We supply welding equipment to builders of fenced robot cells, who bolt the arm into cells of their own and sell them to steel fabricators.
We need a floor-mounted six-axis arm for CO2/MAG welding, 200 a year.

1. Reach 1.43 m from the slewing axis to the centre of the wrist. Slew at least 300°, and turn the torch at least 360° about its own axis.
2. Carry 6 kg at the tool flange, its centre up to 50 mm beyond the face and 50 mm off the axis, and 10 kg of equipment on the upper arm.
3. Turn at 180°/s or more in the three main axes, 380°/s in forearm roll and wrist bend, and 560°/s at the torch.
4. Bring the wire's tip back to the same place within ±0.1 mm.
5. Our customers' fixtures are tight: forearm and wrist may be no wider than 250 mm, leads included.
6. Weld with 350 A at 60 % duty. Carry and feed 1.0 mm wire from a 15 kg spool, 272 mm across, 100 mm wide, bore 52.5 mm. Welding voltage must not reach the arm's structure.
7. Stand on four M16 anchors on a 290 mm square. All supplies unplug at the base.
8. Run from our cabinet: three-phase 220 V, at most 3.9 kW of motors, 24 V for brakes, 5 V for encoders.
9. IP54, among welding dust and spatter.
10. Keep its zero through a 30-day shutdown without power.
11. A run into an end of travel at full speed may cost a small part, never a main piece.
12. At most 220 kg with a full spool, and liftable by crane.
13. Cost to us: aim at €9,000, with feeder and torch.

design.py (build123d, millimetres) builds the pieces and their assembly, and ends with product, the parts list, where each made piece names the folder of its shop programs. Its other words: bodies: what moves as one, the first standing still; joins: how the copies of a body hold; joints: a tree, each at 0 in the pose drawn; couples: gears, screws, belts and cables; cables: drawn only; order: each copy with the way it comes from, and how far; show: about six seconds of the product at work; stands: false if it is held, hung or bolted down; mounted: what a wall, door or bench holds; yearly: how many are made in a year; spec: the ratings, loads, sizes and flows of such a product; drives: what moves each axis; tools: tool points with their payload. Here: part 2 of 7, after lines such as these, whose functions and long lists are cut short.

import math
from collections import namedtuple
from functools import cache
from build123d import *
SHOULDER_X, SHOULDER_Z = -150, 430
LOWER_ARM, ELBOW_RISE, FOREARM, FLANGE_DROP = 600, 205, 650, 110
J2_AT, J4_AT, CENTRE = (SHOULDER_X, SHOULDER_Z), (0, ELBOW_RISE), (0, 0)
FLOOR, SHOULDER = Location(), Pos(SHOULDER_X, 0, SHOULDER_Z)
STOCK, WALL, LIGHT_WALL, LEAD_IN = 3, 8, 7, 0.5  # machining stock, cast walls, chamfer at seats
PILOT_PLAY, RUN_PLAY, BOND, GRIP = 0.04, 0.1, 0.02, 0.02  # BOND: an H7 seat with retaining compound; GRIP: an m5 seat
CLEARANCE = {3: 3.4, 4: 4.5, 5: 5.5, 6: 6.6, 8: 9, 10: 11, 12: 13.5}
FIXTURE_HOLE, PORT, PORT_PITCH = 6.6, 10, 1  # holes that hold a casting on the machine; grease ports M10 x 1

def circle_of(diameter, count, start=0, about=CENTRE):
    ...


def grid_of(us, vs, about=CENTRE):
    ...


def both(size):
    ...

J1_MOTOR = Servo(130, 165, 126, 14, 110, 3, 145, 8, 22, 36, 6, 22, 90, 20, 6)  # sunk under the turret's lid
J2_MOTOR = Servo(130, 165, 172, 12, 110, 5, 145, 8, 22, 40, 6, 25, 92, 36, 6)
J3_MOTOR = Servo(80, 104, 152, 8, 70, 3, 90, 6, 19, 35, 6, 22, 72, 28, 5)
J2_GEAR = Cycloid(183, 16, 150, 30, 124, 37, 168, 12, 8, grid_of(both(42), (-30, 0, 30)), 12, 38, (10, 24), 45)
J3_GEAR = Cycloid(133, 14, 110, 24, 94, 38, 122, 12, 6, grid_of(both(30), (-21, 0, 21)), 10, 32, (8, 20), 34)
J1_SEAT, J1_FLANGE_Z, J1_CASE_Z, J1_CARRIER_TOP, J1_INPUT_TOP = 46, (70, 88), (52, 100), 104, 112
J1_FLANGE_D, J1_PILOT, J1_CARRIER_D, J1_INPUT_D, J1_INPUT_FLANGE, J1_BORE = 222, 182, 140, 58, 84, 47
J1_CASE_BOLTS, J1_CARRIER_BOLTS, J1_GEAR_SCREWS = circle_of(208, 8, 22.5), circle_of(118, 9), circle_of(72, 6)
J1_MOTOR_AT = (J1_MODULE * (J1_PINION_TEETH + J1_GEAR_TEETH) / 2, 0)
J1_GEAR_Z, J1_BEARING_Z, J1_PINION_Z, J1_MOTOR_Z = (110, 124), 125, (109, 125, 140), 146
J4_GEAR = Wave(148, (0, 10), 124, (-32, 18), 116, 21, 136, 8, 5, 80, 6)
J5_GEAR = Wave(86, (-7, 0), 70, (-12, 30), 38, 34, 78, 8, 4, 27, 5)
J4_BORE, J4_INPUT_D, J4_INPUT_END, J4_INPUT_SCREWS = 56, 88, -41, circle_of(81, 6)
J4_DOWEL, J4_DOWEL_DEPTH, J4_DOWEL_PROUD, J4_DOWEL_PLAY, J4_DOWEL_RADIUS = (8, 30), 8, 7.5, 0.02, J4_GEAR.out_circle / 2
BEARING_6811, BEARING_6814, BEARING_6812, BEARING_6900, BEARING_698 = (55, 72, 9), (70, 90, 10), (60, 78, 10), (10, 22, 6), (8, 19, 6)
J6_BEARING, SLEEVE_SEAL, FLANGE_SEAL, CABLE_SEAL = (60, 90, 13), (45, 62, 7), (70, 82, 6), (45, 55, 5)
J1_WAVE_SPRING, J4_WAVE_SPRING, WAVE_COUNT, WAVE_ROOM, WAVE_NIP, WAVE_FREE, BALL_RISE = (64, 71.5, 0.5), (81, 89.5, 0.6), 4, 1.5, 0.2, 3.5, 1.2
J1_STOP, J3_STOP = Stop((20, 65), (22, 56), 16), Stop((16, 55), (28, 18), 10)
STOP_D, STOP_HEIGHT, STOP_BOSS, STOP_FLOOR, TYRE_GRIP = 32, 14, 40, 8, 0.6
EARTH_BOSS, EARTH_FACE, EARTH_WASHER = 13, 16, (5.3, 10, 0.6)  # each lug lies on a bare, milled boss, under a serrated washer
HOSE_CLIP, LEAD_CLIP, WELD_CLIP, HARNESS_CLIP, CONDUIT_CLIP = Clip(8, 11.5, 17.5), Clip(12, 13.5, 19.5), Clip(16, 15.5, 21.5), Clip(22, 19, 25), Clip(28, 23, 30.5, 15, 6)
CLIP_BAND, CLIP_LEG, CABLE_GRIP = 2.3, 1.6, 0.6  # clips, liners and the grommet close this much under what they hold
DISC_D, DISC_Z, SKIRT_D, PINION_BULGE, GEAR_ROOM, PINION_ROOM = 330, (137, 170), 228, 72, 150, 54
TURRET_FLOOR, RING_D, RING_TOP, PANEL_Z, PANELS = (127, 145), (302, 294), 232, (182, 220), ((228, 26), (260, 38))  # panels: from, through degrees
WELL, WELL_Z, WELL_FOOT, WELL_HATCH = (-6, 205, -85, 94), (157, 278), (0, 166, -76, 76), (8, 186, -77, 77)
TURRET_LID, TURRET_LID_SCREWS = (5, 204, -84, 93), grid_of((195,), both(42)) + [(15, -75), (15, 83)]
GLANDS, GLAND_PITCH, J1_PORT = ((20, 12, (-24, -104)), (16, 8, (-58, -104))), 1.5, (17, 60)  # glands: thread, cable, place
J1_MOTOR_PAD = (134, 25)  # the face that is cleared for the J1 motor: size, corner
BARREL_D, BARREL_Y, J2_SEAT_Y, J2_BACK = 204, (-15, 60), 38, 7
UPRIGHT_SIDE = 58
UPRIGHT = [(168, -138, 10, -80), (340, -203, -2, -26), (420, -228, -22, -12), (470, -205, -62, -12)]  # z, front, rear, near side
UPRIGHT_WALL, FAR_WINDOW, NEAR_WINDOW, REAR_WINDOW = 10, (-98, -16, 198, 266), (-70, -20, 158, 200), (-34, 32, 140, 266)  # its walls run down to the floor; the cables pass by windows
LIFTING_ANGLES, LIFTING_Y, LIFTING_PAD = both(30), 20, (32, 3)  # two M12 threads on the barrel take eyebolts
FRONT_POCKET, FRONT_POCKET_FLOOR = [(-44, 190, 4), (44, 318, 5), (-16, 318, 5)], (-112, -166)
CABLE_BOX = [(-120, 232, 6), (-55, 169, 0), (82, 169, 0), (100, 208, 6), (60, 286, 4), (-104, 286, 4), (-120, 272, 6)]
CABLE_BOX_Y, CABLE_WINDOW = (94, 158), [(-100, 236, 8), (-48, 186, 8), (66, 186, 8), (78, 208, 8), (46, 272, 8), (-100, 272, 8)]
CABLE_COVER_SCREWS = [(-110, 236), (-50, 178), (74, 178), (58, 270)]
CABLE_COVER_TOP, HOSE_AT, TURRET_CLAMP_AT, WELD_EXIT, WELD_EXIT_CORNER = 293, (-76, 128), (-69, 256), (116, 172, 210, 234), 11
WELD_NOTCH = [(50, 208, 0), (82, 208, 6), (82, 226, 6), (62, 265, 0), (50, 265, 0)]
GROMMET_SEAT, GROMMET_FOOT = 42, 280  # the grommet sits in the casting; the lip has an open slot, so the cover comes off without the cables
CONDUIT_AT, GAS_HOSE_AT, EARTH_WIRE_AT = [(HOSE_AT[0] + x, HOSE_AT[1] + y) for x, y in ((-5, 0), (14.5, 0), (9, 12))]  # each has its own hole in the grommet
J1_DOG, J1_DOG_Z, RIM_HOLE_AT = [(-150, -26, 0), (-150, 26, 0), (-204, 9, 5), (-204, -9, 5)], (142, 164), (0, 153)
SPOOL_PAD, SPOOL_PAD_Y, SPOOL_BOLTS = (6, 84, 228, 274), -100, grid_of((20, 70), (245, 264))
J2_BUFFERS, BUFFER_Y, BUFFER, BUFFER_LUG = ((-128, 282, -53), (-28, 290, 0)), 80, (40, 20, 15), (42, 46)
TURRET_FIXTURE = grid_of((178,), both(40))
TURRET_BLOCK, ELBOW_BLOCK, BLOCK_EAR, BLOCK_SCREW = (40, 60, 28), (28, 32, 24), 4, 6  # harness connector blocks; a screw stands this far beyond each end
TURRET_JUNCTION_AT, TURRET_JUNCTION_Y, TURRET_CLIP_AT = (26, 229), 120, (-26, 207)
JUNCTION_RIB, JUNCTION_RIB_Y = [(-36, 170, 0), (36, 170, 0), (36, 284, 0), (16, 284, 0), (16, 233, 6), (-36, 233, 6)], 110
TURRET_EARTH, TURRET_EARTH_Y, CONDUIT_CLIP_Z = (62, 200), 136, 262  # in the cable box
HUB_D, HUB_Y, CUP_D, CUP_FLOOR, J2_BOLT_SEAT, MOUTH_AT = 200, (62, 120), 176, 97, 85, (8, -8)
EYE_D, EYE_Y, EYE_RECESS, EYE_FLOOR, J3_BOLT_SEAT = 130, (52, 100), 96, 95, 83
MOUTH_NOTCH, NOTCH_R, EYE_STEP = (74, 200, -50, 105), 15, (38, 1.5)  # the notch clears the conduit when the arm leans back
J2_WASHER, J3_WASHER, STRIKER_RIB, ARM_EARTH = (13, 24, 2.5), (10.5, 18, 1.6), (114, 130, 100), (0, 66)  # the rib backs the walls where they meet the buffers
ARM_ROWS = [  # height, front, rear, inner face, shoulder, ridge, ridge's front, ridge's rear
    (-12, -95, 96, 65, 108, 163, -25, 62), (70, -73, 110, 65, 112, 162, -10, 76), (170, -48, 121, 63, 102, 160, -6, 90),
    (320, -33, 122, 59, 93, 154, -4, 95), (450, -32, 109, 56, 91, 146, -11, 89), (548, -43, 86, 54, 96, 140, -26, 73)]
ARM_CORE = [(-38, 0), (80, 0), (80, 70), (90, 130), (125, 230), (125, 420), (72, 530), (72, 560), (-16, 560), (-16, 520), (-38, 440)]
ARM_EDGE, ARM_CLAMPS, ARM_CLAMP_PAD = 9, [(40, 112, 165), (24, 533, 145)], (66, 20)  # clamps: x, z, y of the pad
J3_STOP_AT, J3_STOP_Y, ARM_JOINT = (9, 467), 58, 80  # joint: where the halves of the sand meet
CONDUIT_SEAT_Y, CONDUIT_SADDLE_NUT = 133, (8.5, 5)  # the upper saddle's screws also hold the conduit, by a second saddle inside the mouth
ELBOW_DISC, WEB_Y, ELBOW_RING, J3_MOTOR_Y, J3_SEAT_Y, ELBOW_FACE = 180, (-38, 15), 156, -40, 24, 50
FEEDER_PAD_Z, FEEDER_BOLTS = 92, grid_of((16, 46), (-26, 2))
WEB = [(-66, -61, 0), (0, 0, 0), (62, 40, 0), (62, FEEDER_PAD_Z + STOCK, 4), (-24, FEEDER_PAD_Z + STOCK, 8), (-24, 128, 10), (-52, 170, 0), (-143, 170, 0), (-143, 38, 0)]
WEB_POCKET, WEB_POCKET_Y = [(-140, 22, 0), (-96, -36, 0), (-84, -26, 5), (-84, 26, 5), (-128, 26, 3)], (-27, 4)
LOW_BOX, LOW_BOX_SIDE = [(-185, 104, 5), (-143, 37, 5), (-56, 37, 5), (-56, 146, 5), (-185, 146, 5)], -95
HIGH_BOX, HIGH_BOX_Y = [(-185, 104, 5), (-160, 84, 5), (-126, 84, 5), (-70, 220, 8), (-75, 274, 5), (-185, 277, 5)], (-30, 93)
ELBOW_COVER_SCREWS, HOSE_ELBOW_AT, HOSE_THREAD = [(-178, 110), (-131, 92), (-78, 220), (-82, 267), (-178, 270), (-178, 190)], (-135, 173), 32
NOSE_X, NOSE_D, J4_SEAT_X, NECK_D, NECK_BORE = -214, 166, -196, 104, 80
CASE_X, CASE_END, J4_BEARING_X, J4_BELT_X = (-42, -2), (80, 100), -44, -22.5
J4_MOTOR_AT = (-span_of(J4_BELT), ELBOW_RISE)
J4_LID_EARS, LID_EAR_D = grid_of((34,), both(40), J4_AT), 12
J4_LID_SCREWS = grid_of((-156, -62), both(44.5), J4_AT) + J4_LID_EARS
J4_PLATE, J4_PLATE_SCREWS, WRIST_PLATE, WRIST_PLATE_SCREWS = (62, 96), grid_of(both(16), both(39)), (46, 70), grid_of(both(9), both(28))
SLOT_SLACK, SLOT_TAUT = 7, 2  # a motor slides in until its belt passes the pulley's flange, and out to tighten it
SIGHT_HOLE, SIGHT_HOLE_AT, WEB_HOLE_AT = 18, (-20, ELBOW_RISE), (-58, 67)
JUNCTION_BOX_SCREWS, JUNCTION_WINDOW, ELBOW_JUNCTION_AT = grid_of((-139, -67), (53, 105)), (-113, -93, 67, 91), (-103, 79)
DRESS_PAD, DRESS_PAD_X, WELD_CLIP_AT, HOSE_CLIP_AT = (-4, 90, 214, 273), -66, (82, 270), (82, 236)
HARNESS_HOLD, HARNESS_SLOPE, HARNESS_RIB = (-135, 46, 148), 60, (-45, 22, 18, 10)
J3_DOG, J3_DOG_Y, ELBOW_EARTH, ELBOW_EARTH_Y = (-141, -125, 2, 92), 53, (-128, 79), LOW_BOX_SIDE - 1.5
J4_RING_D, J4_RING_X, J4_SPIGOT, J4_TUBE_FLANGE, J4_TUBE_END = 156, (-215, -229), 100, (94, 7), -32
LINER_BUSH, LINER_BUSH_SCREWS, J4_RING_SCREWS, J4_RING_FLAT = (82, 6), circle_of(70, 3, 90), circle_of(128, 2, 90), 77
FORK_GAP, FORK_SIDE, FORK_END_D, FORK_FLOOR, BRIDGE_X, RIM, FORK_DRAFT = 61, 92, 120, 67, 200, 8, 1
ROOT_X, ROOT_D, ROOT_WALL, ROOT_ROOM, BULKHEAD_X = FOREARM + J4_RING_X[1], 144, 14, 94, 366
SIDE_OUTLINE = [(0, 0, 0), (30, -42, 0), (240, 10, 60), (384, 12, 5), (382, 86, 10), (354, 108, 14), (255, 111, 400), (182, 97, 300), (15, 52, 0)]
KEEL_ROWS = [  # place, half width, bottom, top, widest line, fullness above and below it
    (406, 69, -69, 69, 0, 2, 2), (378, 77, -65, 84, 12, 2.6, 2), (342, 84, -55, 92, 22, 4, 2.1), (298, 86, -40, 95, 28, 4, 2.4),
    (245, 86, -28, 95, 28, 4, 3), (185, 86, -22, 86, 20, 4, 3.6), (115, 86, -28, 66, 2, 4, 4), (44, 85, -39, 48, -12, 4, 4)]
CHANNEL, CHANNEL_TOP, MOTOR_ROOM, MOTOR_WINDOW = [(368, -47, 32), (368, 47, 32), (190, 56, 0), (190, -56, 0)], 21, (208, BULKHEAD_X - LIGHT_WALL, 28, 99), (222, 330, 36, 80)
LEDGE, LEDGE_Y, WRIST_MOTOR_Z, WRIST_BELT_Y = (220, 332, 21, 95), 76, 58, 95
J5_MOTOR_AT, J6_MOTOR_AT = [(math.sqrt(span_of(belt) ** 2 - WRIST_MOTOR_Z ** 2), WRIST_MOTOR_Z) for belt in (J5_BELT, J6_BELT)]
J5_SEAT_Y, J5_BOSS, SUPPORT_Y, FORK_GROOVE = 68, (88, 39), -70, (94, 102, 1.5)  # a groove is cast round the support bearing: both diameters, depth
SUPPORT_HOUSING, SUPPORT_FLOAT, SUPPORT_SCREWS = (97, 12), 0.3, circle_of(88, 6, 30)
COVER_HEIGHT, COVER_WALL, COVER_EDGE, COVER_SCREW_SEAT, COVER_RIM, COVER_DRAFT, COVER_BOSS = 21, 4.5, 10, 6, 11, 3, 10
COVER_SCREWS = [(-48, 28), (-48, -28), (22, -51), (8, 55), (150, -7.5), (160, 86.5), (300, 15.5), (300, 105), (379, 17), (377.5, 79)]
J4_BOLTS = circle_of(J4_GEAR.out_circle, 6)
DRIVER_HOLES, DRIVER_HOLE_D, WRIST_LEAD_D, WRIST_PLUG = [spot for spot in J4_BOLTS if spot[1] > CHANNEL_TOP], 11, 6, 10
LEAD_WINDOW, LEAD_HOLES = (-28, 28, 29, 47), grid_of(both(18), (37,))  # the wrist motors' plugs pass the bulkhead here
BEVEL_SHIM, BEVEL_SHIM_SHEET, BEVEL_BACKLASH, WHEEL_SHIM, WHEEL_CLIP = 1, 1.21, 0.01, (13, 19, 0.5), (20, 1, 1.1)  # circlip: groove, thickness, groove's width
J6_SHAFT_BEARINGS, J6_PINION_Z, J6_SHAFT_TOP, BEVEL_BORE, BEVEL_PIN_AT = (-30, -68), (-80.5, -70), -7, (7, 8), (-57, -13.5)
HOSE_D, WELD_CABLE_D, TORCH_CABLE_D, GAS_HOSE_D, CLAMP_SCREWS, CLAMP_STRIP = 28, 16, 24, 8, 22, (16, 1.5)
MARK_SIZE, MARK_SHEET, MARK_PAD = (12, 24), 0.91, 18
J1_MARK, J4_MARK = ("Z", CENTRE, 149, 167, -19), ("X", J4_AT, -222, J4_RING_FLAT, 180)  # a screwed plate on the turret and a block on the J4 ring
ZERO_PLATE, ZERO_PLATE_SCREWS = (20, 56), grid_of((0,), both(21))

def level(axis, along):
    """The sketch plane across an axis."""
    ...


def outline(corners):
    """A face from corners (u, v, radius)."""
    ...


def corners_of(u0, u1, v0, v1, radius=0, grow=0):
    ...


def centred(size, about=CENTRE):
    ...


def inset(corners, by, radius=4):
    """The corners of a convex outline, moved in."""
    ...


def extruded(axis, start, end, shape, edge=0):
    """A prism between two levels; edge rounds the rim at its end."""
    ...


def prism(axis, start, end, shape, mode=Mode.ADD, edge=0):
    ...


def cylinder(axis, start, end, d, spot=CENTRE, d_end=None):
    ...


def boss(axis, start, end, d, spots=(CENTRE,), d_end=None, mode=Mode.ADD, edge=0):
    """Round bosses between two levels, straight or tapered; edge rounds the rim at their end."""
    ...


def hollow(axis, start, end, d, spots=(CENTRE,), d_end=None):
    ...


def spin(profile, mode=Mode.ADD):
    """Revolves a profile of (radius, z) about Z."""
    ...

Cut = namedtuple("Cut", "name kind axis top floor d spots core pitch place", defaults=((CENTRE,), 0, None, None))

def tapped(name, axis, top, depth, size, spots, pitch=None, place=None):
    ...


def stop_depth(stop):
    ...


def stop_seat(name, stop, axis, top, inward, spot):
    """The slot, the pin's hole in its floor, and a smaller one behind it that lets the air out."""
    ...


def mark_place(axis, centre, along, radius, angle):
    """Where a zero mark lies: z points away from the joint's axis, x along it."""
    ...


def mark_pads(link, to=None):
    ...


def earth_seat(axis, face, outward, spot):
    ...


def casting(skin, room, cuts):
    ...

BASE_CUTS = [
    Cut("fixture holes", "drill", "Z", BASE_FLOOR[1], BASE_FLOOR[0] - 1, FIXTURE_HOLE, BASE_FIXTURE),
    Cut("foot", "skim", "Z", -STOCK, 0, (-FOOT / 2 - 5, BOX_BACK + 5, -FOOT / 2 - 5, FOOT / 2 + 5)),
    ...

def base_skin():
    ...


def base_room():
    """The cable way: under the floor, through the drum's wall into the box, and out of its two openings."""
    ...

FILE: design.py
@cache
def make_base():
    return casting(base_skin(), base_room(), BASE_CUTS)


# ================================================================ turret
J1_MOTOR_BOLTS, J2_MOTOR_BOLTS = circle_of(J1_MOTOR.circle, 4, 45, J1_MOTOR_AT), circle_of(J2_MOTOR.circle, 4, 45, J2_AT)
J2_CASE_BOLTS, J2_PORT = circle_of(J2_GEAR.circle, J2_GEAR.count, 15, J2_AT), (SHOULDER_X + 74, SHOULDER_Z)
J1_SEAL_Z = J1_BEARING_Z + BEARING_6811[2] + WAVE_ROOM
TURRET_JUNCTION_SCREWS, TURRET_CLIP_SCREW = grid_of((0,), both(TURRET_BLOCK[1] / 2 + BLOCK_SCREW), TURRET_JUNCTION_AT), (TURRET_CLIP_AT[0], TURRET_CLIP_AT[1] + HARNESS_CLIP.screw)
CONDUIT_CLIP_Y, CONDUIT_CLIP_SCREW = CONDUIT_AT[1] - CONDUIT_CLIP.d / 2 - CLIP_BAND, (CONDUIT_AT[0] + CONDUIT_CLIP.screw, CONDUIT_CLIP_Z)
BUFFER_SEATS = [Pos(x, BUFFER_Y, z) * Rot(0, lean, 0) for x, z, lean in J2_BUFFERS]
LIFTING_SEATS = [Pos(SHOULDER_X, LIFTING_Y, SHOULDER_Z) * Rot(0, angle, 0) * Pos(0, 0, BARREL_D / 2 + LIFTING_PAD[1]) for angle in LIFTING_ANGLES]
J1_MOTOR_FACE = Cut("face for the J1 motor", "pad", "Z", J1_MOTOR_Z + STOCK, J1_MOTOR_Z, (*centred([J1_MOTOR_PAD[0]] * 2, J1_MOTOR_AT), J1_MOTOR_PAD[1]), core=PINION_ROOM)
TURRET_CUTS = [
    Cut("fixture holes", "drill", "Z", WELL_Z[0], WELL_Z[0] + WALL + 1, FIXTURE_HOLE, TURRET_FIXTURE),
    Cut("face for the J1 case", "bore", "Z", J1_FLANGE_Z[1] - STOCK, J1_FLANGE_Z[1], SKIRT_D + 6, core=J1_PILOT - 6),
    Cut("pilot of the J1 case", "ramp", "Z", J1_FLANGE_Z[1], J1_CASE_Z[1] + 1, J1_PILOT, core=J1_PILOT - 6),
    Cut("centre gear bearing", "seat", "Z", TURRET_FLOOR[0], J1_SEAL_Z, BEARING_6811[1] + BOND, core=J1_BORE + 3),
    Cut("sleeve seal", "seat", "Z", J1_SEAL_Z, J1_SEAL_Z + SLEEVE_SEAL[2], SLEEVE_SEAL[1], core=J1_BORE + 3),
    tapped("J1 case bolts", "Z", J1_FLANGE_Z[1], 15, 8, J1_CASE_BOLTS),
    tapped("J1 grease inlet", "Z", TURRET_FLOOR[0], TURRET_FLOOR[1] - TURRET_FLOOR[0] + 2.5, PORT, [J1_PORT], PORT_PITCH),
    J1_MOTOR_FACE,
    Cut("pilot of the J1 motor", "seat", "Z", J1_MOTOR_Z, J1_MOTOR_Z - J1_MOTOR.spigot - 1, J1_MOTOR.pilot, [J1_MOTOR_AT], PINION_ROOM),
    tapped("J1 motor bolts", "Z", J1_MOTOR_Z, -12, 8, J1_MOTOR_BOLTS),
    tapped("lid screws", "Z", WELL_Z[1], -12, 5, TURRET_LID_SCREWS),
    *[tapped("cable gland", "Z", RING_TOP, -WALL - 3, thread, [spot], GLAND_PITCH) for thread, _, spot in GLANDS],
    Cut("face of the barrel", "bore", "Y", BARREL_Y[1] + STOCK, BARREL_Y[1], BARREL_D + 6, [J2_AT], J2_GEAR.flange - 3),
    Cut("room for the J2 flange", "bore", "Y", BARREL_Y[1], J2_SEAT_Y, J2_GEAR.flange + 3, [J2_AT], J2_GEAR.pilot - 6),
    Cut("pilot of the J2 case", "ramp", "Y", J2_SEAT_Y, J2_BACK, J2_GEAR.pilot, [J2_AT], J2_MOTOR.pilot - 6),
    tapped("J2 case bolts", "Y", J2_SEAT_Y, -17, 8, J2_CASE_BOLTS),
    *[tapped("J2 buffer", "Z", 0, -BUFFER[2] - 1, 8, [CENTRE], place=seat) for seat in BUFFER_SEATS],
    *[tapped("eyebolt", "Z", 0, -21, 12, [CENTRE], place=seat) for seat in LIFTING_SEATS],
    tapped("zero plate screws", "Z", 0, -8, 4, ZERO_PLATE_SCREWS, place=mark_place(*J1_MARK)),
    Cut("vent in the rim", "drill", "Y", DISC_D / 2, DISC_D / 2 - 14, FIXTURE_HOLE, [RIM_HOLE_AT]),
    earth_seat("Y", TURRET_EARTH_Y, 1, TURRET_EARTH),
    tapped("earth screw", "Y", TURRET_EARTH_Y, -10, 5, [TURRET_EARTH]),
    tapped("clip of the conduit", "Y", CONDUIT_CLIP_Y, -12, CONDUIT_CLIP.thread, [CONDUIT_CLIP_SCREW]),
    tapped("connector block and harness clip", "Y", TURRET_JUNCTION_Y, JUNCTION_RIB_Y - TURRET_JUNCTION_Y - 2, 5, TURRET_JUNCTION_SCREWS + [TURRET_CLIP_SCREW]),
    tapped("cable cover screws", "Y", CABLE_BOX_Y[1], -10, 5, CABLE_COVER_SCREWS),
    Cut("face for the J2 motor", "bore", "Y", BARREL_Y[0] - 4 * STOCK, BARREL_Y[0], J2_MOTOR.corner + 9, [J2_AT], J2_MOTOR.pilot - 6),
    Cut("pilot of the J2 motor", "seat", "Y", BARREL_Y[0], J2_BACK + 1, J2_MOTOR.pilot, [J2_AT], J2_MOTOR.pilot - 6),
    Cut("spool pad", "pad", "Y", SPOOL_PAD_Y - STOCK, SPOOL_PAD_Y, (SPOOL_PAD[0] - 8, SPOOL_PAD[1] + 8, RING_TOP + 2, SPOOL_PAD[3] + 10, 10)),
    tapped("J2 motor bolts", "Y", BARREL_Y[0], 15, 8, J2_MOTOR_BOLTS),
    tapped("J2 grease port", "Y", BARREL_Y[0], 12, PORT, [J2_PORT], PORT_PITCH),
    Cut("J2 grease way", "drill", "Y", BARREL_Y[0], J2_BACK + 1, 5, [J2_PORT]),
    tapped("spool bracket bolts", "Y", SPOOL_PAD_Y, 15, 8, SPOOL_BOLTS)]


def upright(wall, rows=UPRIGHT):
    return Solid.make_loft([(level("Z", z) * outline(corners_of(front, rear, near, UPRIGHT_SIDE, 12 - wall / 2, -wall))).outer_wire() for z, front, rear, near in rows], True)


def front_pocket(grow):
    """The three-cornered pocket in the upright's front; its floor leans with that face."""
    with BuildPart() as pocket:
        prism("X", -260, -80, inset(FRONT_POCKET, -grow, 4 + grow))
        (low, high), (z0, z1) = FRONT_POCKET_FLOOR, (UPRIGHT[0][0], UPRIGHT[1][0])
        prism("Y", -100, 100, [(-260, z0), (low + grow, z0), (high + grow, z1), (-260, z1)], Mode.INTERSECT)
    return pocket.part


@cache
def turret_skin():
    r, (z0, z1) = DISC_D / 2, DISC_Z
    with BuildPart() as turret:
        spin([(0, J1_FLANGE_Z[1] - STOCK), (SKIRT_D / 2 - 1, J1_FLANGE_Z[1] - STOCK), (SKIRT_D / 2, z0), (r, z0), (r, z1 - 6, 4), (r - 9, z1 - 6, 2), (r - 10, z1, 3), (0, z1)])
        boss("Z", J1_CASE_Z[1] - 6, z0, PINION_BULGE, [J1_MOTOR_AT], PINION_BULGE + 2)
        with BuildPart() as ring:  # the ring wall and its two panels
            boss("Z", z1, RING_TOP, RING_D[0], d_end=RING_D[1], edge=7)
            prism("Z", z1, RING_TOP, [(UPRIGHT[0][1] + 16, -r), (r, -r), (r, 40), (UPRIGHT[0][1] + 16, 40)], Mode.INTERSECT)
            for start, sweep in PANELS:
                panel = Plane.XZ * outline([(RING_D[1] / 2 - 3, PANEL_Z[0] + 3), (r, PANEL_Z[0] - 8), (r, PANEL_Z[1] + 8), (RING_D[1] / 2 - 4, PANEL_Z[1] - 3)])
                add(Solid.revolve(panel, sweep, Axis.Z).rotate(Axis.Z, start), mode=Mode.SUBTRACT)
        prism("Z", z0, WELL_Z[0], corners_of(*WELL_FOOT, 25))
        prism("Z", *WELL_Z, corners_of(*WELL, 12))
        add(upright(0))
        boss("Y", BARREL_Y[1] + STOCK, BARREL_Y[0] - STOCK, BARREL_D, [J2_AT], edge=12)
        prism("Y", *CABLE_BOX_Y, CABLE_BOX)
        prism("Z", z1 - 1, WELL_Z[1] - 2, corners_of(CABLE_BOX[0][0] + 6, 70, 30, CABLE_BOX_Y[0] + 12, 8))
        prism("Y", WELL[2] + 1, SPOOL_PAD_Y - STOCK, corners_of(*SPOOL_PAD, 5))
        prism("Z", *J1_DOG_Z, J1_DOG)  # strikes the J1 stop just beyond either end of the range
        wide, deep = BUFFER_LUG
        add([seat * extruded("Y", UPRIGHT_SIDE - 2 - BUFFER_Y, wide / 2, corners_of(*both(wide / 2), -deep, 0, 3)) for seat in BUFFER_SEATS])
        add([seat * cylinder("Z", -8, 0, LIFTING_PAD[0]) for seat in LIFTING_SEATS])
        add(mark_place(*J1_MARK) * extruded("Z", -MARK_PAD, 0, corners_of(*centred(ZERO_PLATE), 2, 1)))
        mark_pads("turret")
        add(front_pocket(0), mode=Mode.SUBTRACT)
        with BuildPart(mode=Mode.SUBTRACT):  # the disc is hollow underneath
            spin([(SKIRT_D / 2 + 2, z0 - 1), (r - WALL - 1, z0 - 1), (r - WALL - 4, z1 - WALL - 2, 5), (SKIRT_D / 2 + 4, z1 - WALL - 2, 5)])
            prism("Z", z0 - 2, z1, corners_of(0, DISC_D, WELL[2], WELL[3]), Mode.SUBTRACT)
    return turret.part


@cache
def turret_room():
    floor, roof = TURRET_FLOOR[1], WELL_Z[1] - 16
    with BuildPart() as room:
        with BuildPart():  # inside the ring wall
            boss("Z", DISC_Z[1] + 1, RING_TOP - WALL, RING_D[1] - 2 * WALL - 6)
            prism("Z", DISC_Z[1], RING_TOP, corners_of(-100, DISC_D, -DISC_D, 0), Mode.INTERSECT)
        boss("Z", floor, DISC_Z[1] + 10, SKIRT_D - 2 * WALL - 10)
        prism("Z", floor, WELL_Z[0] + WALL, corners_of(*WELL_FOOT, 18, -WALL))
        prism("Z", WELL_Z[0] + WALL, roof, corners_of(WELL[0] + WALL, WELL[1] - WALL, WELL[2] + WALL, WELL[3] - WALL, 6))
        prism("Z", DISC_Z[1] + WALL, WELL_Z[1] - WALL - 2, corners_of(CABLE_BOX[0][0] + 6, 70, 30, CABLE_BOX_Y[0] + 12, 0, -WALL))
        add(upright(0, [(floor - 1, *UPRIGHT[0][1:]), *UPRIGHT[:2]]), mode=Mode.SUBTRACT)  # the upright stands on the floor as a closed box
        with BuildPart():
            add(upright(UPRIGHT_WALL, [(floor, *UPRIGHT[0][1:]), *UPRIGHT[:3]]))
            with BuildPart(mode=Mode.SUBTRACT):
                prism("Z", floor, DISC_Z[1] + 2, corners_of(-DISC_D, 0, *both(DISC_D)))
                hollow("Z", floor, DISC_Z[1] + 2, SKIRT_D - 2 * WALL - 10)
            hollow("Y", -100, 100, BARREL_D, [J2_AT])
            add(front_pocket(WALL), mode=Mode.SUBTRACT)
        prism("Y", UPRIGHT_SIDE - 20, UPRIGHT_SIDE + 2, corners_of(*FAR_WINDOW, 12))
        prism("Y", UPRIGHT[0][3] - 2, -55, corners_of(*NEAR_WINDOW, 14))
        with BuildPart():
            prism("X", -14, UPRIGHT[0][2] + 2, corners_of(*REAR_WINDOW, 16))
            prism("Z", floor, WELL_Z[1], corners_of(*centred((DISC_D, DISC_D))), Mode.INTERSECT)
        prism("Y", WELL[3] - WALL - 1, CABLE_BOX_Y[0] + 10, WELD_NOTCH)  # the welding cable's way into the well
        prism("Y", WELL[3] - WALL - 1, WELL[3] + 30, corners_of(*WELD_EXIT, WELD_EXIT_CORNER))
        prism("Z", roof, WELL_Z[1] + 30, corners_of(*WELL_HATCH, 8))
        hollow("Z", roof, WELL_Z[1] + 30, 14, TURRET_LID_SCREWS)
        prism("Y", CABLE_BOX_Y[0] + WALL / 2, CABLE_BOX_Y[1] - 16, inset(CABLE_BOX, WALL))
        prism("Y", CABLE_BOX_Y[1] - 20, CABLE_BOX_Y[1] + 30, CABLE_WINDOW)
        boss("Z", 260, CABLE_COVER_TOP + 20, GROMMET_SEAT, [HOSE_AT])
        prism("Y", CABLE_BOX_Y[0] + WALL / 2, CONDUIT_CLIP_Y, corners_of(CABLE_BOX[0][0], CONDUIT_CLIP_SCREW[0] + 8, CONDUIT_CLIP_Z - 8, GROMMET_FOOT, 3), Mode.SUBTRACT)
        prism("Y", JUNCTION_RIB_Y, TURRET_JUNCTION_Y, JUNCTION_RIB, Mode.SUBTRACT)
        prism("Y", CABLE_BOX_Y[0] + 10, TURRET_EARTH_Y - 3, corners_of(TURRET_EARTH[0] - 8, TURRET_EARTH[0] + 8, DISC_Z[1], TURRET_EARTH[1] + 8, 4), Mode.SUBTRACT)
        hollow("Y", TURRET_EARTH_Y - 4, TURRET_EARTH_Y + STOCK, EARTH_BOSS, [TURRET_EARTH])
        prism("Z", floor - 1, J1_MOTOR_Z + STOCK, corners_of(*J1_MOTOR_FACE.d, -2), Mode.SUBTRACT)
        boss("Z", J1_FLANGE_Z[1] - 30, J1_CASE_Z[1] + 1, J1_PILOT - 6)  # the gear chamber
        boss("Z", J1_CASE_Z[1], TURRET_FLOOR[0], GEAR_ROOM + 20, d_end=GEAR_ROOM)
        boss("Z", J1_CASE_Z[1] + 1, J1_MOTOR_Z + 10, PINION_ROOM, [J1_MOTOR_AT])
        boss("Z", J1_CASE_Z[1], floor + 10, J1_BORE + 3)
        for start, end, d in ((BARREL_Y[0] - 30, J2_SEAT_Y, J2_MOTOR.pilot - 6), (J2_BACK + STOCK, BARREL_Y[1], J2_GEAR.pilot - 6), (J2_SEAT_Y + STOCK, BARREL_Y[1] + 30, J2_GEAR.flange - 3)):
            boss("Y", start, end, d, [J2_AT])
    return room.part


@cache
def make_turret():
    return casting(turret_skin(), turret_room(), TURRET_CUTS)


# ================================================================ lower arm
EYE_AT = (0, LOWER_ARM)
J2_FACE, J3_FACE = J2_SEAT_Y + J2_GEAR.face, J3_SEAT_Y + J3_GEAR.face
J3_ARM_BOLTS, J3_PORT_Y, ARM_EARTH_Y = [(u, v + LOWER_ARM) for u, v in J3_GEAR.rows], EYE_FLOOR - EYE_STEP[1], CUP_FLOOR + 1.5
ARM_CUTS = [
    Cut("face of the hub", "bore", "Y", HUB_Y[0] - STOCK, HUB_Y[0], HUB_D + 6, core=J2_GEAR.output - 6),
    Cut("room for the J2 case bolts", "bore", "Y", HUB_Y[0], HUB_Y[0] + 3, J2_GEAR.flange + 3, core=J2_GEAR.output - 6),
    Cut("J2 seat", "seat", "Y", HUB_Y[0] + 3, J2_FACE, J2_GEAR.output),
    Cut("face of the eye", "bore", "Y", EYE_Y[0] - STOCK, EYE_Y[0], EYE_D + 6, [EYE_AT], J3_GEAR.output - 6),
    Cut("J3 seat", "seat", "Y", EYE_Y[0], J3_FACE, J3_GEAR.output, [EYE_AT]),
    Cut("J2 bolts", "drill", "Y", J2_FACE, CUP_FLOOR + 1, CLEARANCE[12], J2_GEAR.rows),
    Cut("J3 bolts", "drill", "Y", J3_FACE, EYE_Y[1] + 1, CLEARANCE[10], J3_ARM_BOLTS),
    *[Cut("dowel", "ream", "Y", face, face + gear.dowel[1] / 2 + 2, gear.dowel[0], [(0, z - gear.dowel_radius)]) for gear, face, z in ((J2_GEAR, J2_FACE, 0), (J3_GEAR, J3_FACE, LOWER_ARM))],
    Cut("seat of the J3 stop", "sink", "Y", J3_STOP_Y - 2 * STOCK, J3_STOP_Y, STOP_D + 4, [J3_STOP_AT]),
    *stop_seat("J3 stop", J3_STOP, "Y", J3_STOP_Y, 1, J3_STOP_AT),
    Cut("J2 bolt heads", "sink", "Y", CUP_FLOOR, J2_BOLT_SEAT, J2_WASHER[1] + 1, J2_GEAR.rows),
    Cut("J3 bolt heads", "sink", "Y", EYE_FLOOR, J3_BOLT_SEAT, J3_WASHER[1] + 1, J3_ARM_BOLTS),
    Cut("ring round the J3 grease port", "bore", "Y", EYE_FLOOR, J3_PORT_Y, EYE_STEP[0], [EYE_AT]),
    earth_seat("Y", ARM_EARTH_Y, 1, ARM_EARTH),
    tapped("earth screw", "Y", ARM_EARTH_Y, -10, 5, [ARM_EARTH]),
    tapped("J2 grease port", "Y", CUP_FLOOR, J2_FACE - CUP_FLOOR - 2.5, PORT, [CENTRE], PORT_PITCH),
    tapped("J3 grease port", "Y", J3_PORT_Y, -12, PORT, [EYE_AT], PORT_PITCH),
    Cut("J3 grease way", "drill", "Y", J3_PORT_Y, J3_FACE - 1, 5, [EYE_AT]),
    *[Cut("clamp pad", "pad", "Y", y + STOCK, y, (*centred((ARM_CLAMP_PAD[0] + 12, ARM_CLAMP_PAD[1] + 12), (x, z)), 10)) for x, z, y in ARM_CLAMPS],
    tapped("screws of the lower saddle", "Y", ARM_CLAMPS[0][2], -18, 5, grid_of(both(CLAMP_SCREWS), (0,), ARM_CLAMPS[0])),
    Cut("screws of the upper saddles", "drill", "Y", ARM_CLAMPS[1][2], CONDUIT_SEAT_Y - 1, CLEARANCE[5], grid_of(both(CLAMP_SCREWS), (0,), ARM_CLAMPS[1]))]


def arm_tube(wall, past=0):
    """The bowed six-sided tube, or the room inside it."""
    sections = []
    for z, front, rear, inner, shoulder, ridge, ridge_front, ridge_rear in ARM_ROWS:
        corners = [(front, inner), (rear, inner), (rear, shoulder), (ridge_rear, ridge), (ridge_front, ridge), (front, shoulder)]
        sections.append((level("Z", z + past * (z == ARM_ROWS[-1][0])) * outline(inset(corners, wall, ARM_EDGE - wall / 2))).outer_wire())
    return Solid.make_loft(sections)


@cache
def arm_skin():
    top = ARM_ROWS[-1]
    with BuildPart() as arm:
        add(arm_tube(0))
        prism("Y", 200, HUB_Y[1] - 10, corners_of(*MOUTH_NOTCH, 16), Mode.SUBTRACT, edge=NOTCH_R)
        boss("Y", HUB_Y[0] - STOCK, HUB_Y[1], HUB_D)
        hollow("Y", HUB_Y[1], 200, HUB_D, [MOUTH_AT])
        prism("Y", top[3] + 1, EYE_Y[1] - 3, [(top[1] + 12, top[0] - 6), (top[2] - 2, top[0] - 6), (EYE_D / 2 - 5, LOWER_ARM + 20), EYE_AT])
        boss("Y", EYE_Y[0] - STOCK, EYE_Y[1], EYE_D, [EYE_AT], edge=4)
        boss("Y", J3_STOP_Y - STOCK, J3_STOP_Y + 8, STOP_D + 2, [J3_STOP_AT])
        for x, z, y in ARM_CLAMPS:
            prism("Y", y - 8, y + STOCK, corners_of(*centred(ARM_CLAMP_PAD, (x, z)), 9))
        mark_pads("lower arm", ARM_JOINT)
        with BuildPart(mode=Mode.SUBTRACT):  # the cup, the eye's recess and the cored seats
            boss("Y", HUB_Y[1] + 1, CUP_FLOOR, CUP_D, d_end=CUP_D - 6, edge=10)
            boss("Y", EYE_Y[1] + 1, EYE_FLOOR, EYE_RECESS + 2, [EYE_AT], EYE_RECESS)
            boss("Y", HUB_Y[0] - STOCK - 1, J2_FACE - STOCK, J2_GEAR.output - 6, d_end=J2_GEAR.output - 8)
            boss("Y", EYE_Y[0] - STOCK - 1, J3_FACE - STOCK, J3_GEAR.output - 6, [EYE_AT], J3_GEAR.output - 8)
        boss("Y", CUP_FLOOR - 1, ARM_EARTH_Y + STOCK, EARTH_BOSS, [ARM_EARTH])
    return arm.part

@cache
def arm_room():
    """The harness runs through here, from the cup to the mouth beside the eye."""
    with BuildPart() as room:
        add(arm_tube(LIGHT_WALL, 2))
        prism("Y", 0, 200, ARM_CORE, Mode.INTERSECT)
        hollow("Y", 0, CUP_FLOOR + 4, HUB_D + 2)
        prism("Y", 0, 200, corners_of(-200, 200, -200, 50), Mode.SUBTRACT)
        prism("Y", 0, EYE_Y[1] + 1, corners_of(-200, 200, LOWER_ARM - EYE_D / 2 - 2, LOWER_ARM), Mode.SUBTRACT)
        hollow("Y", 0, J3_STOP_Y + stop_depth(J3_STOP) + STOP_FLOOR, STOP_BOSS, [J3_STOP_AT])
        prism("Y", CONDUIT_SEAT_Y, 200, corners_of(*centred(ARM_CLAMP_PAD, ARM_CLAMPS[1]), 9), Mode.SUBTRACT)
        prism("Y", 0, STRIKER_RIB[2], corners_of(-200, 200, *STRIKER_RIB[:2]), Mode.SUBTRACT)
        hollow("Y", 0, ARM_EARTH_Y + STOCK, EARTH_BOSS, [ARM_EARTH])
    return room.part


@cache
def make_lower_arm():
    return casting(arm_skin(), arm_room(), ARM_CUTS)


# ================================================================ elbow
J3_CASE_BOLTS, J3_MOTOR_BOLTS, J3_PORT = circle_of(J3_GEAR.circle, J3_GEAR.count, 15), circle_of(J3_MOTOR.circle, 4, 45), (50, 0)
J4_CASE_BOLTS, J4_PLATE_BOLTS = circle_of(J4_GEAR.circle, J4_GEAR.count, 22.5, J4_AT), [(J4_MOTOR_AT[0] + u, J4_MOTOR_AT[1] + v) for u, v in J4_PLATE_SCREWS]
J3_BACK, CASE_FLOOR, CASE_NEAR = J3_SEAT_Y - J3_GEAR.back - 1, CASE_X[0] + WALL, J4_MOTOR_AT[0] - CASE_END[0] / 2
ELBOW_JUNCTION_SCREWS = grid_of((0,), both(ELBOW_BLOCK[1] / 2 + BLOCK_SCREW), ELBOW_JUNCTION_AT)
DRESS_SCREWS = [(y, z - clip.screw) for (y, z), clip in ((WELD_CLIP_AT, WELD_CLIP), (HOSE_CLIP_AT, HOSE_CLIP))]
HARNESS_SEAT = Pos(HARNESS_HOLD) * Rot(HARNESS_SLOPE, 0, 0) * Rot(0, 180, 0) * Pos(0, 0, -LEAD_CLIP.d / 2 - CLIP_BAND)
ELBOW_CUTS = [
    Cut("seat of the cover", "pad", "Y", HIGH_BOX_Y[1] + STOCK, HIGH_BOX_Y[1], (-192, -62, 76, 286, 10)),
    Cut("face of the ring", "bore", "Y", ELBOW_FACE + STOCK, ELBOW_FACE, ELBOW_RING + 6, core=J3_GEAR.flange - 3),
    Cut("room for the J3 flange", "bore", "Y", ELBOW_FACE, J3_SEAT_Y, J3_GEAR.flange + 3, core=J3_GEAR.pilot - 6),
    Cut("pilot of the J3 case", "ramp", "Y", J3_SEAT_Y, J3_BACK, J3_GEAR.pilot, core=J3_MOTOR.pilot - 6),
    tapped("J3 case bolts", "Y", J3_SEAT_Y, -14, 6, J3_CASE_BOLTS),
    tapped("cover screws", "Y", HIGH_BOX_Y[1], -10, 4, ELBOW_COVER_SCREWS),
    Cut("face for the J3 motor", "bore", "Y", J3_MOTOR_Y - STOCK, J3_MOTOR_Y, 126, core=J3_MOTOR.pilot - 6),
    Cut("pilot of the J3 motor", "seat", "Y", J3_MOTOR_Y, J3_BACK + 1, J3_MOTOR.pilot, core=J3_MOTOR.pilot - 6),
    Cut("feeder pad", "pad", "Y", WEB_Y[0], WEB_Y[1] + 1, (-12, 76, FEEDER_PAD_Z, FEEDER_PAD_Z + 22, 10)),
    Cut("face for the J4 motor plate", "pad", "Y", CASE_NEAR, J4_MOTOR_AT[0] + J4_PLATE[0] / 2 + SLOT_SLACK + 2, (CASE_X[0] - 22, CASE_X[0], ELBOW_RISE - 59, ELBOW_RISE + 62, 10)),
    tapped("J3 motor bolts", "Y", J3_MOTOR_Y, 14, 6, J3_MOTOR_BOLTS),
    tapped("J3 grease port", "Y", J3_MOTOR_Y, 12, PORT, [J3_PORT], PORT_PITCH),
    Cut("J3 grease way", "drill", "Y", J3_MOTOR_Y, J3_BACK + 1, 5, [J3_PORT]),
    tapped("junction cover screws", "Y", LOW_BOX_SIDE, 10, 4, JUNCTION_BOX_SCREWS),
    tapped("connector block", "Y", LOW_BOX_SIDE, 10, 5, ELBOW_JUNCTION_SCREWS),
    earth_seat("Y", ELBOW_EARTH_Y, -1, ELBOW_EARTH),
    tapped("earth screw", "Y", ELBOW_EARTH_Y, 10, 5, [ELBOW_EARTH]),
    Cut("sight hole for the belt", "sink", "Y", CASE_NEAR, CASE_NEAR + WALL + 1, SIGHT_HOLE, [SIGHT_HOLE_AT]),
    tapped("thread for a user's clip", "Y", WEB_Y[1], -10, 6, [WEB_HOLE_AT]),
    tapped("clips of welding cable and hose", "X", DRESS_PAD_X, -9.5, 5, DRESS_SCREWS, place=FLOOR),
    tapped("clip of the arm harness", "Z", 0, -HARNESS_RIB[3] - 2, 5, [(LEAD_CLIP.screw, 0)], place=HARNESS_SEAT),
    Cut("face of the nose", "bore", "X", NOSE_X - STOCK, NOSE_X, NOSE_D + 6, [J4_AT], J4_GEAR.flange - 4),
    Cut("room for the J4 flange", "bore", "X", NOSE_X, J4_SEAT_X, J4_GEAR.flange + 2, [J4_AT], J4_GEAR.body - 6),
    Cut("pilot of the J4 unit", "ramp", "X", J4_SEAT_X, J4_SEAT_X - J4_GEAR.body_z[0] + 2, J4_GEAR.body, [J4_AT], J4_GEAR.body - 6),
    tapped("J4 unit bolts", "X", J4_SEAT_X, 12, 5, J4_CASE_BOLTS),
    Cut("seat of the belt lid", "pad", "X", CASE_X[1] + STOCK, CASE_X[1], (-172, 60, ELBOW_RISE - 60, ELBOW_RISE + 60, 10)),
    Cut("bearing of the J4 tube", "seat", "X", CASE_FLOOR, J4_BEARING_X - WAVE_ROOM, BEARING_6814[1] + BOND, [J4_AT], NECK_BORE),
    tapped("lid screws", "X", CASE_X[1], -10, 4, J4_LID_SCREWS),
    tapped("motor plate screws", "X", CASE_X[0], 10.5, 5, J4_PLATE_BOLTS),
    tapped("feeder bracket bolts", "Z", FEEDER_PAD_Z, -16, 8, FEEDER_BOLTS)]


def belt_case(wall=0):
    """Outline of the J4 belt case: round about the axis, square round the motor's pulley."""
    with BuildSketch() as case:
        with Locations(J4_AT):
            Circle(NECK_D / 2 - wall * 0.75)
        add(outline(corners_of(CASE_NEAR + wall, 0, ELBOW_RISE - CASE_END[1] / 2 + wall * 0.75, ELBOW_RISE + CASE_END[1] / 2 - wall * 0.75, 10 - wall / 2)))
        if not wall:
            with Locations(*J4_LID_EARS):
                Circle(LID_EAR_D / 2)
    return case.sketch


@cache
def elbow_skin():
    front, lids = HIGH_BOX[0][0], HIGH_BOX_Y[1] + STOCK
    with BuildPart() as elbow:
        boss("Y", WEB_Y[1], WEB_Y[0], ELBOW_DISC)
        prism("Y", *WEB_Y, WEB)
        boss("Y", WEB_Y[1], ELBOW_FACE + STOCK, ELBOW_RING + 4, d_end=ELBOW_RING)
        boss("Y", WEB_Y[0], J3_MOTOR_Y - STOCK, 124, d_end=122)
        prism("Y", WEB_Y[1], LOW_BOX_SIDE, LOW_BOX, edge=4)
        prism("Y", lids, HIGH_BOX_Y[0], HIGH_BOX, edge=4)
        boss("X", front + 30, NOSE_X - STOCK, NOSE_D + 2, [J4_AT], NOSE_D - 2)
        boss("X", front + 30, front + 85, NOSE_D + 2, [J4_AT], NECK_D)
        boss("X", front + 85, CASE_X[0], NECK_D, [J4_AT])
        prism("X", CASE_X[0] - STOCK, CASE_X[1] + STOCK, belt_case())
        prism("Y", WEB_POCKET_Y[1], J3_DOG_Y, corners_of(*J3_DOG, 3), edge=1)  # strikes the J3 stop when the forearm folds too far
        prism("X", DRESS_PAD_X - 12, DRESS_PAD_X, corners_of(*DRESS_PAD, 4))
        boss("Y", LOW_BOX_SIDE + 1, ELBOW_EARTH_Y - STOCK, EARTH_BOSS, [ELBOW_EARTH])
        mark_pads("elbow")
        prism("Y", *WEB_POCKET_Y, WEB_POCKET, Mode.SUBTRACT)
    return elbow.part


@cache
def elbow_room():
    front, seat_end = HIGH_BOX[0][0], J4_SEAT_X - J4_GEAR.body_z[0]
    with BuildPart() as room:
        prism("Y", WEB_Y[1] - LIGHT_WALL, LOW_BOX_SIDE + LIGHT_WALL, inset(LOW_BOX, LIGHT_WALL))
        hollow("Y", LOW_BOX_SIDE, LOW_BOX_SIDE + 16, 14, JUNCTION_BOX_SCREWS + ELBOW_JUNCTION_SCREWS + [ELBOW_EARTH])
        hollow("Y", -100, 100, ELBOW_DISC - 10)
        hollow("X", front, front + 32, NOSE_D, [J4_AT])
        hollow("X", front + 32, front + 84, NOSE_D, [J4_AT], NECK_D + 2)
        prism("Y", HIGH_BOX_Y[0] + LIGHT_WALL, HIGH_BOX_Y[1] - 15, inset(HIGH_BOX, LIGHT_WALL))
        hollow("X", NOSE_X, seat_end - 2, NOSE_D - 14, [J4_AT])
        hollow("X", DRESS_PAD_X, DRESS_PAD_X - 16, 12, DRESS_SCREWS)
        prism("Y", HIGH_BOX_Y[1] - 16, HIGH_BOX_Y[1] + 30, inset(HIGH_BOX, 13, 6))
        prism("Y", LOW_BOX_SIDE + 20, LOW_BOX_SIDE - 30, corners_of(*JUNCTION_WINDOW, 6))
        for start, end, d, d_end in ((NOSE_X - 30, J4_SEAT_X - STOCK, J4_GEAR.flange - 4, None), (NOSE_X, seat_end, J4_GEAR.body - 6, None), (seat_end - 2, front + 32, NOSE_D - 16, None),
                                     (front + 32, front + 84, NOSE_D - 16, NECK_D - 14), (front + 84, CASE_X[0] - 10, NECK_D - 14, None), (CASE_X[0] - 10, CASE_X[1], NECK_BORE, None)):
            boss("X", start, end, d, [J4_AT], d_end)
        rear, ahead, wide, thick = HARNESS_RIB
        add(HARNESS_SEAT * extruded("X", rear, ahead, corners_of(*both(wide / 2), -thick, 0, 2)), mode=Mode.SUBTRACT)
        with BuildPart():  # the belt's room, with bosses for the lid's screws
            prism("X", CASE_FLOOR, CASE_X[1] + 30, belt_case(WALL))
            hollow("X", CASE_X[1] - 16, CASE_X[1] + 30, 10, J4_LID_SCREWS[:4])
        boss("X", CASE_X[0] - 25, CASE_X[1], 58, [J4_MOTOR_AT])
        for start, end, d in ((J3_MOTOR_Y - 30, J3_SEAT_Y, J3_MOTOR.pilot - 6), (J3_BACK + STOCK, ELBOW_FACE, J3_GEAR.pilot - 6), (J3_SEAT_Y + STOCK, ELBOW_FACE + 30, J3_GEAR.flange - 3)):
            boss("Y", start, end, d)
    return room.part


@cache
def make_elbow_housing():
    return casting(elbow_skin(), elbow_room(), ELBOW_CUTS)


# ================================================================ forearm
J5_CASE_BOLTS = circle_of(J5_GEAR.circle, J5_GEAR.count, 22.5)
J5_PLATE_BOLTS, J6_PLATE_BOLTS = [[(x + u, z + v) for u, v in WRIST_PLATE_SCREWS] for x, z in (J5_MOTOR_AT, J6_MOTOR_AT)]
FOREARM_CUTS = [
    *[cut for side, bolts in ((1, J5_PLATE_BOLTS), (-1, J6_PLATE_BOLTS)) for cut in (
        Cut("seat of the cover", "skim", "Y", side * (FORK_SIDE + STOCK), side * FORK_SIDE, (-65, 390, -65, 116)),
        Cut("ledge for the motor plate", "pad", "Y", side * (LEDGE_Y + STOCK), side * LEDGE_Y, (*LEDGE, 7)),
        tapped("cover screws", "Y", side * FORK_SIDE, -side * 10, 4, COVER_SCREWS),
        tapped("motor plate screws", "Y", side * LEDGE_Y, -side * 9.5, 4, bolts))],
    Cut("face for the J5 unit", "bore", "Y", J5_SEAT_Y + STOCK, J5_SEAT_Y, J5_GEAR.flange + 8, core=J5_GEAR.body - 6),
    Cut("pilot of the J5 unit", "seat", "Y", J5_SEAT_Y, J5_BOSS[1] - 1, J5_GEAR.body, core=J5_GEAR.body - 6),
    tapped("J5 unit bolts", "Y", J5_SEAT_Y, -11, 4, J5_CASE_BOLTS),
    Cut("face of the support", "bore", "Y", SUPPORT_Y - STOCK, SUPPORT_Y, SUPPORT_HOUSING[0] + 3, core=BEARING_6812[1] - 6),
    tapped("support screws", "Y", SUPPORT_Y, -SUPPORT_Y - FORK_GAP + 2, 4, SUPPORT_SCREWS),
    Cut("root face", "bore", "X", ROOT_X + STOCK, ROOT_X, ROOT_D + 6, core=J4_BORE - 2),
    Cut("pilot of the J4 ring", "seat", "X", ROOT_X, ROOT_X - 3.5, J4_SPIGOT, core=J4_BORE - 2),
    Cut("J4 bolts", "drill", "X", ROOT_X - 3.5, ROOT_X - ROOT_WALL - 1, CLEARANCE[6], J4_BOLTS),
    Cut("J4 dowel", "ream", "X", ROOT_X - 3.5, ROOT_X - ROOT_WALL - 1, J4_DOWEL[0], [(0, -J4_DOWEL_RADIUS)]),
    tapped("J4 ring screws", "X", ROOT_X, -12, 4, J4_RING_SCREWS),
    Cut("ways for the driver", "drill", "X", BRIDGE_X, MOTOR_ROOM[0] + WALL, DRIVER_HOLE_D, DRIVER_HOLES)]


@cache
def side_outline(shrink=0):
    """The forearm from the side, which its covers share."""
    with BuildSketch() as side:
        add(outline(SIDE_OUTLINE))
        Circle(FORK_END_D / 2)
        fillet([v for v in side.vertices() if v.X > 0 and abs(math.hypot(v.X, v.Y) - FORK_END_D / 2) < 0.01], 12)
        if shrink:
            offset(amount=-shrink)
    return side.sketch


def keel_section(x, half, bottom, top, widest, above, below):
    points = []
    for angle in (math.radians(15 * k + 90) for k in range(24)):
        power, height = (2 / above, top - widest) if math.sin(angle) > 0 else (2 / below, widest - bottom)
        points.append((x, half * math.copysign(abs(math.cos(angle)) ** power, math.cos(angle)), widest + height * math.copysign(abs(math.sin(angle)) ** power, math.sin(angle))))
    return Wire([Edge.make_spline(points, periodic=True, parameters=list(range(25)))])


def fork_gap():
    """Between the fork's arms, and under the arch, where the torch cable runs."""
    inner, outer, depth = FORK_GROOVE
    groove = cylinder("Y", -FORK_GAP, -FORK_GAP - depth, outer, d_end=outer - depth) - cylinder("Y", -FORK_GAP, -FORK_GAP - depth, inner, d_end=inner + depth)
    return extruded("Z", -100, 150, [(-80, -FORK_GAP), (BRIDGE_X, -FORK_GAP, 24), (BRIDGE_X, FORK_GAP, 24), (-80, FORK_GAP)]) + extruded("Z", -100, CHANNEL_TOP, CHANNEL) + groove


@cache
def forearm_skin():
    with BuildPart() as forearm:
        for side in both(1):  # drafted from the middle to the covers' outline
            extrude(level("Y", 0) * side_outline(-FORK_SIDE * math.tan(math.radians(FORK_DRAFT))), FORK_SIDE + STOCK, dir=(0, side, 0), taper=FORK_DRAFT)
        add(Solid.make_loft([keel_section(*row) for row in KEEL_ROWS]))
        boss("X", ROOT_X + STOCK, KEEL_ROWS[0][0] - 8, ROOT_D, edge=2)
        add(fork_gap(), mode=Mode.SUBTRACT)
        boss("Y", FORK_GAP + 1, J5_BOSS[1], J5_BOSS[0] + 2, d_end=J5_BOSS[0], edge=2)
        mark_pads("forearm", FORK_GAP + 2)
    return forearm.part


@cache
def forearm_room():
    with BuildPart() as room:
        for side, pad, d in ((1, J5_SEAT_Y + STOCK, J5_GEAR.flange + 6), (-1, SUPPORT_Y - STOCK, SUPPORT_HOUSING[0] + 1)):  # a pocket for each belt
            with BuildPart():
                prism("Y", side * FORK_FLOOR, side * (FORK_SIDE + 25), side_outline(RIM))
                prism("Y", 0, side * (LEDGE_Y + STOCK), corners_of(BRIDGE_X - 12, ROOT_X, -50, 150), Mode.SUBTRACT)
                hollow("Y", 0, pad, d)
                hollow("Y", 0, side * (FORK_SIDE + 25), COVER_BOSS, COVER_SCREWS)
        prism("Y", *both(LEDGE_Y - LIGHT_WALL), corners_of(*MOTOR_ROOM, 8))
        prism("Y", *both(FORK_SIDE), corners_of(*MOTOR_WINDOW, 6))
        with BuildPart():  # round the J4 bolts; a bulkhead shuts it off from the motors
            boss("X", ROOT_X - ROOT_WALL, CHANNEL[0][0] - 24, ROOT_ROOM)
            prism("Z", CHANNEL_TOP, ROOT_ROOM, corners_of(0, BULKHEAD_X, *both(ROOT_ROOM)), Mode.SUBTRACT)
        prism("X", MOTOR_ROOM[1] - 10, BULKHEAD_X + 22, corners_of(*LEAD_WINDOW, 4))
        boss("X", ROOT_X + 25, ROOT_X - ROOT_WALL, J4_BORE - 2)
        boss("Y", J5_BOSS[1] - 10, FORK_SIDE, J5_GEAR.body - 6)
        boss("Y", 10 - FORK_GAP, -FORK_SIDE, BEARING_6812[1] - 6)
    return room.part


@cache
def make_forearm():
    return casting(forearm_skin(), forearm_room(), FOREARM_CUTS)


def cover_cuts(side):
    return [Cut("sealing face", "skim", "Y", -side * STOCK, 0, (-65, 390, -65, 116)),
            Cut("screw heads", "sink", "Y", side * COVER_HEIGHT, side * COVER_SCREW_SEAT, 10, COVER_SCREWS),
            Cut("screw holes", "drill", "Y", side * COVER_SCREW_SEAT, -side * (STOCK + 1), CLEARANCE[4], COVER_SCREWS)]


def cover_dome(shrink, height, edge):
    with BuildPart() as dome:
        extrude(level("Y", -STOCK) * side_outline(shrink), height + STOCK, dir=(0, 1, 0), taper=COVER_DRAFT)
        fillet(dome.faces().sort_by(Axis.Y)[-1].edges(), edge)
    return dome.part


def cover_skin():
    return cover_dome(0, COVER_HEIGHT, COVER_EDGE)


def cover_room():
    with BuildPart() as room:
        add(cover_dome(COVER_RIM, COVER_HEIGHT - COVER_WALL, 3))
        extrude(level("Y", -STOCK) * side_outline(COVER_RIM), 20, dir=(0, -1, 0), taper=COVER_DRAFT)  # the core's print
    return room.part


@cache
def make_j5_belt_cover():
    return casting(cover_skin(), cover_room(), cover_cuts(1))


@cache
def make_j6_belt_cover():
    with BuildPart() as cover:
        add(mirror(make_j5_belt_cover(), Plane.XZ, mode=Mode.PRIVATE))
    return cover.part


# ================================================================ wrist
J5_OUT_SCREWS, J5_FACE = circle_of(J5_GEAR.out_circle, 6), J5_SEAT_Y - J5_GEAR.face
WHEEL_SHIMS_Z = J6_SHAFT_BEARINGS[0] + BEARING_698[2], J6_SHAFT_BEARINGS[0] - WHEEL_SHIM[2]
WHEEL_CLIP_Z = WHEEL_SHIMS_Z[1] - WHEEL_CLIP[1]
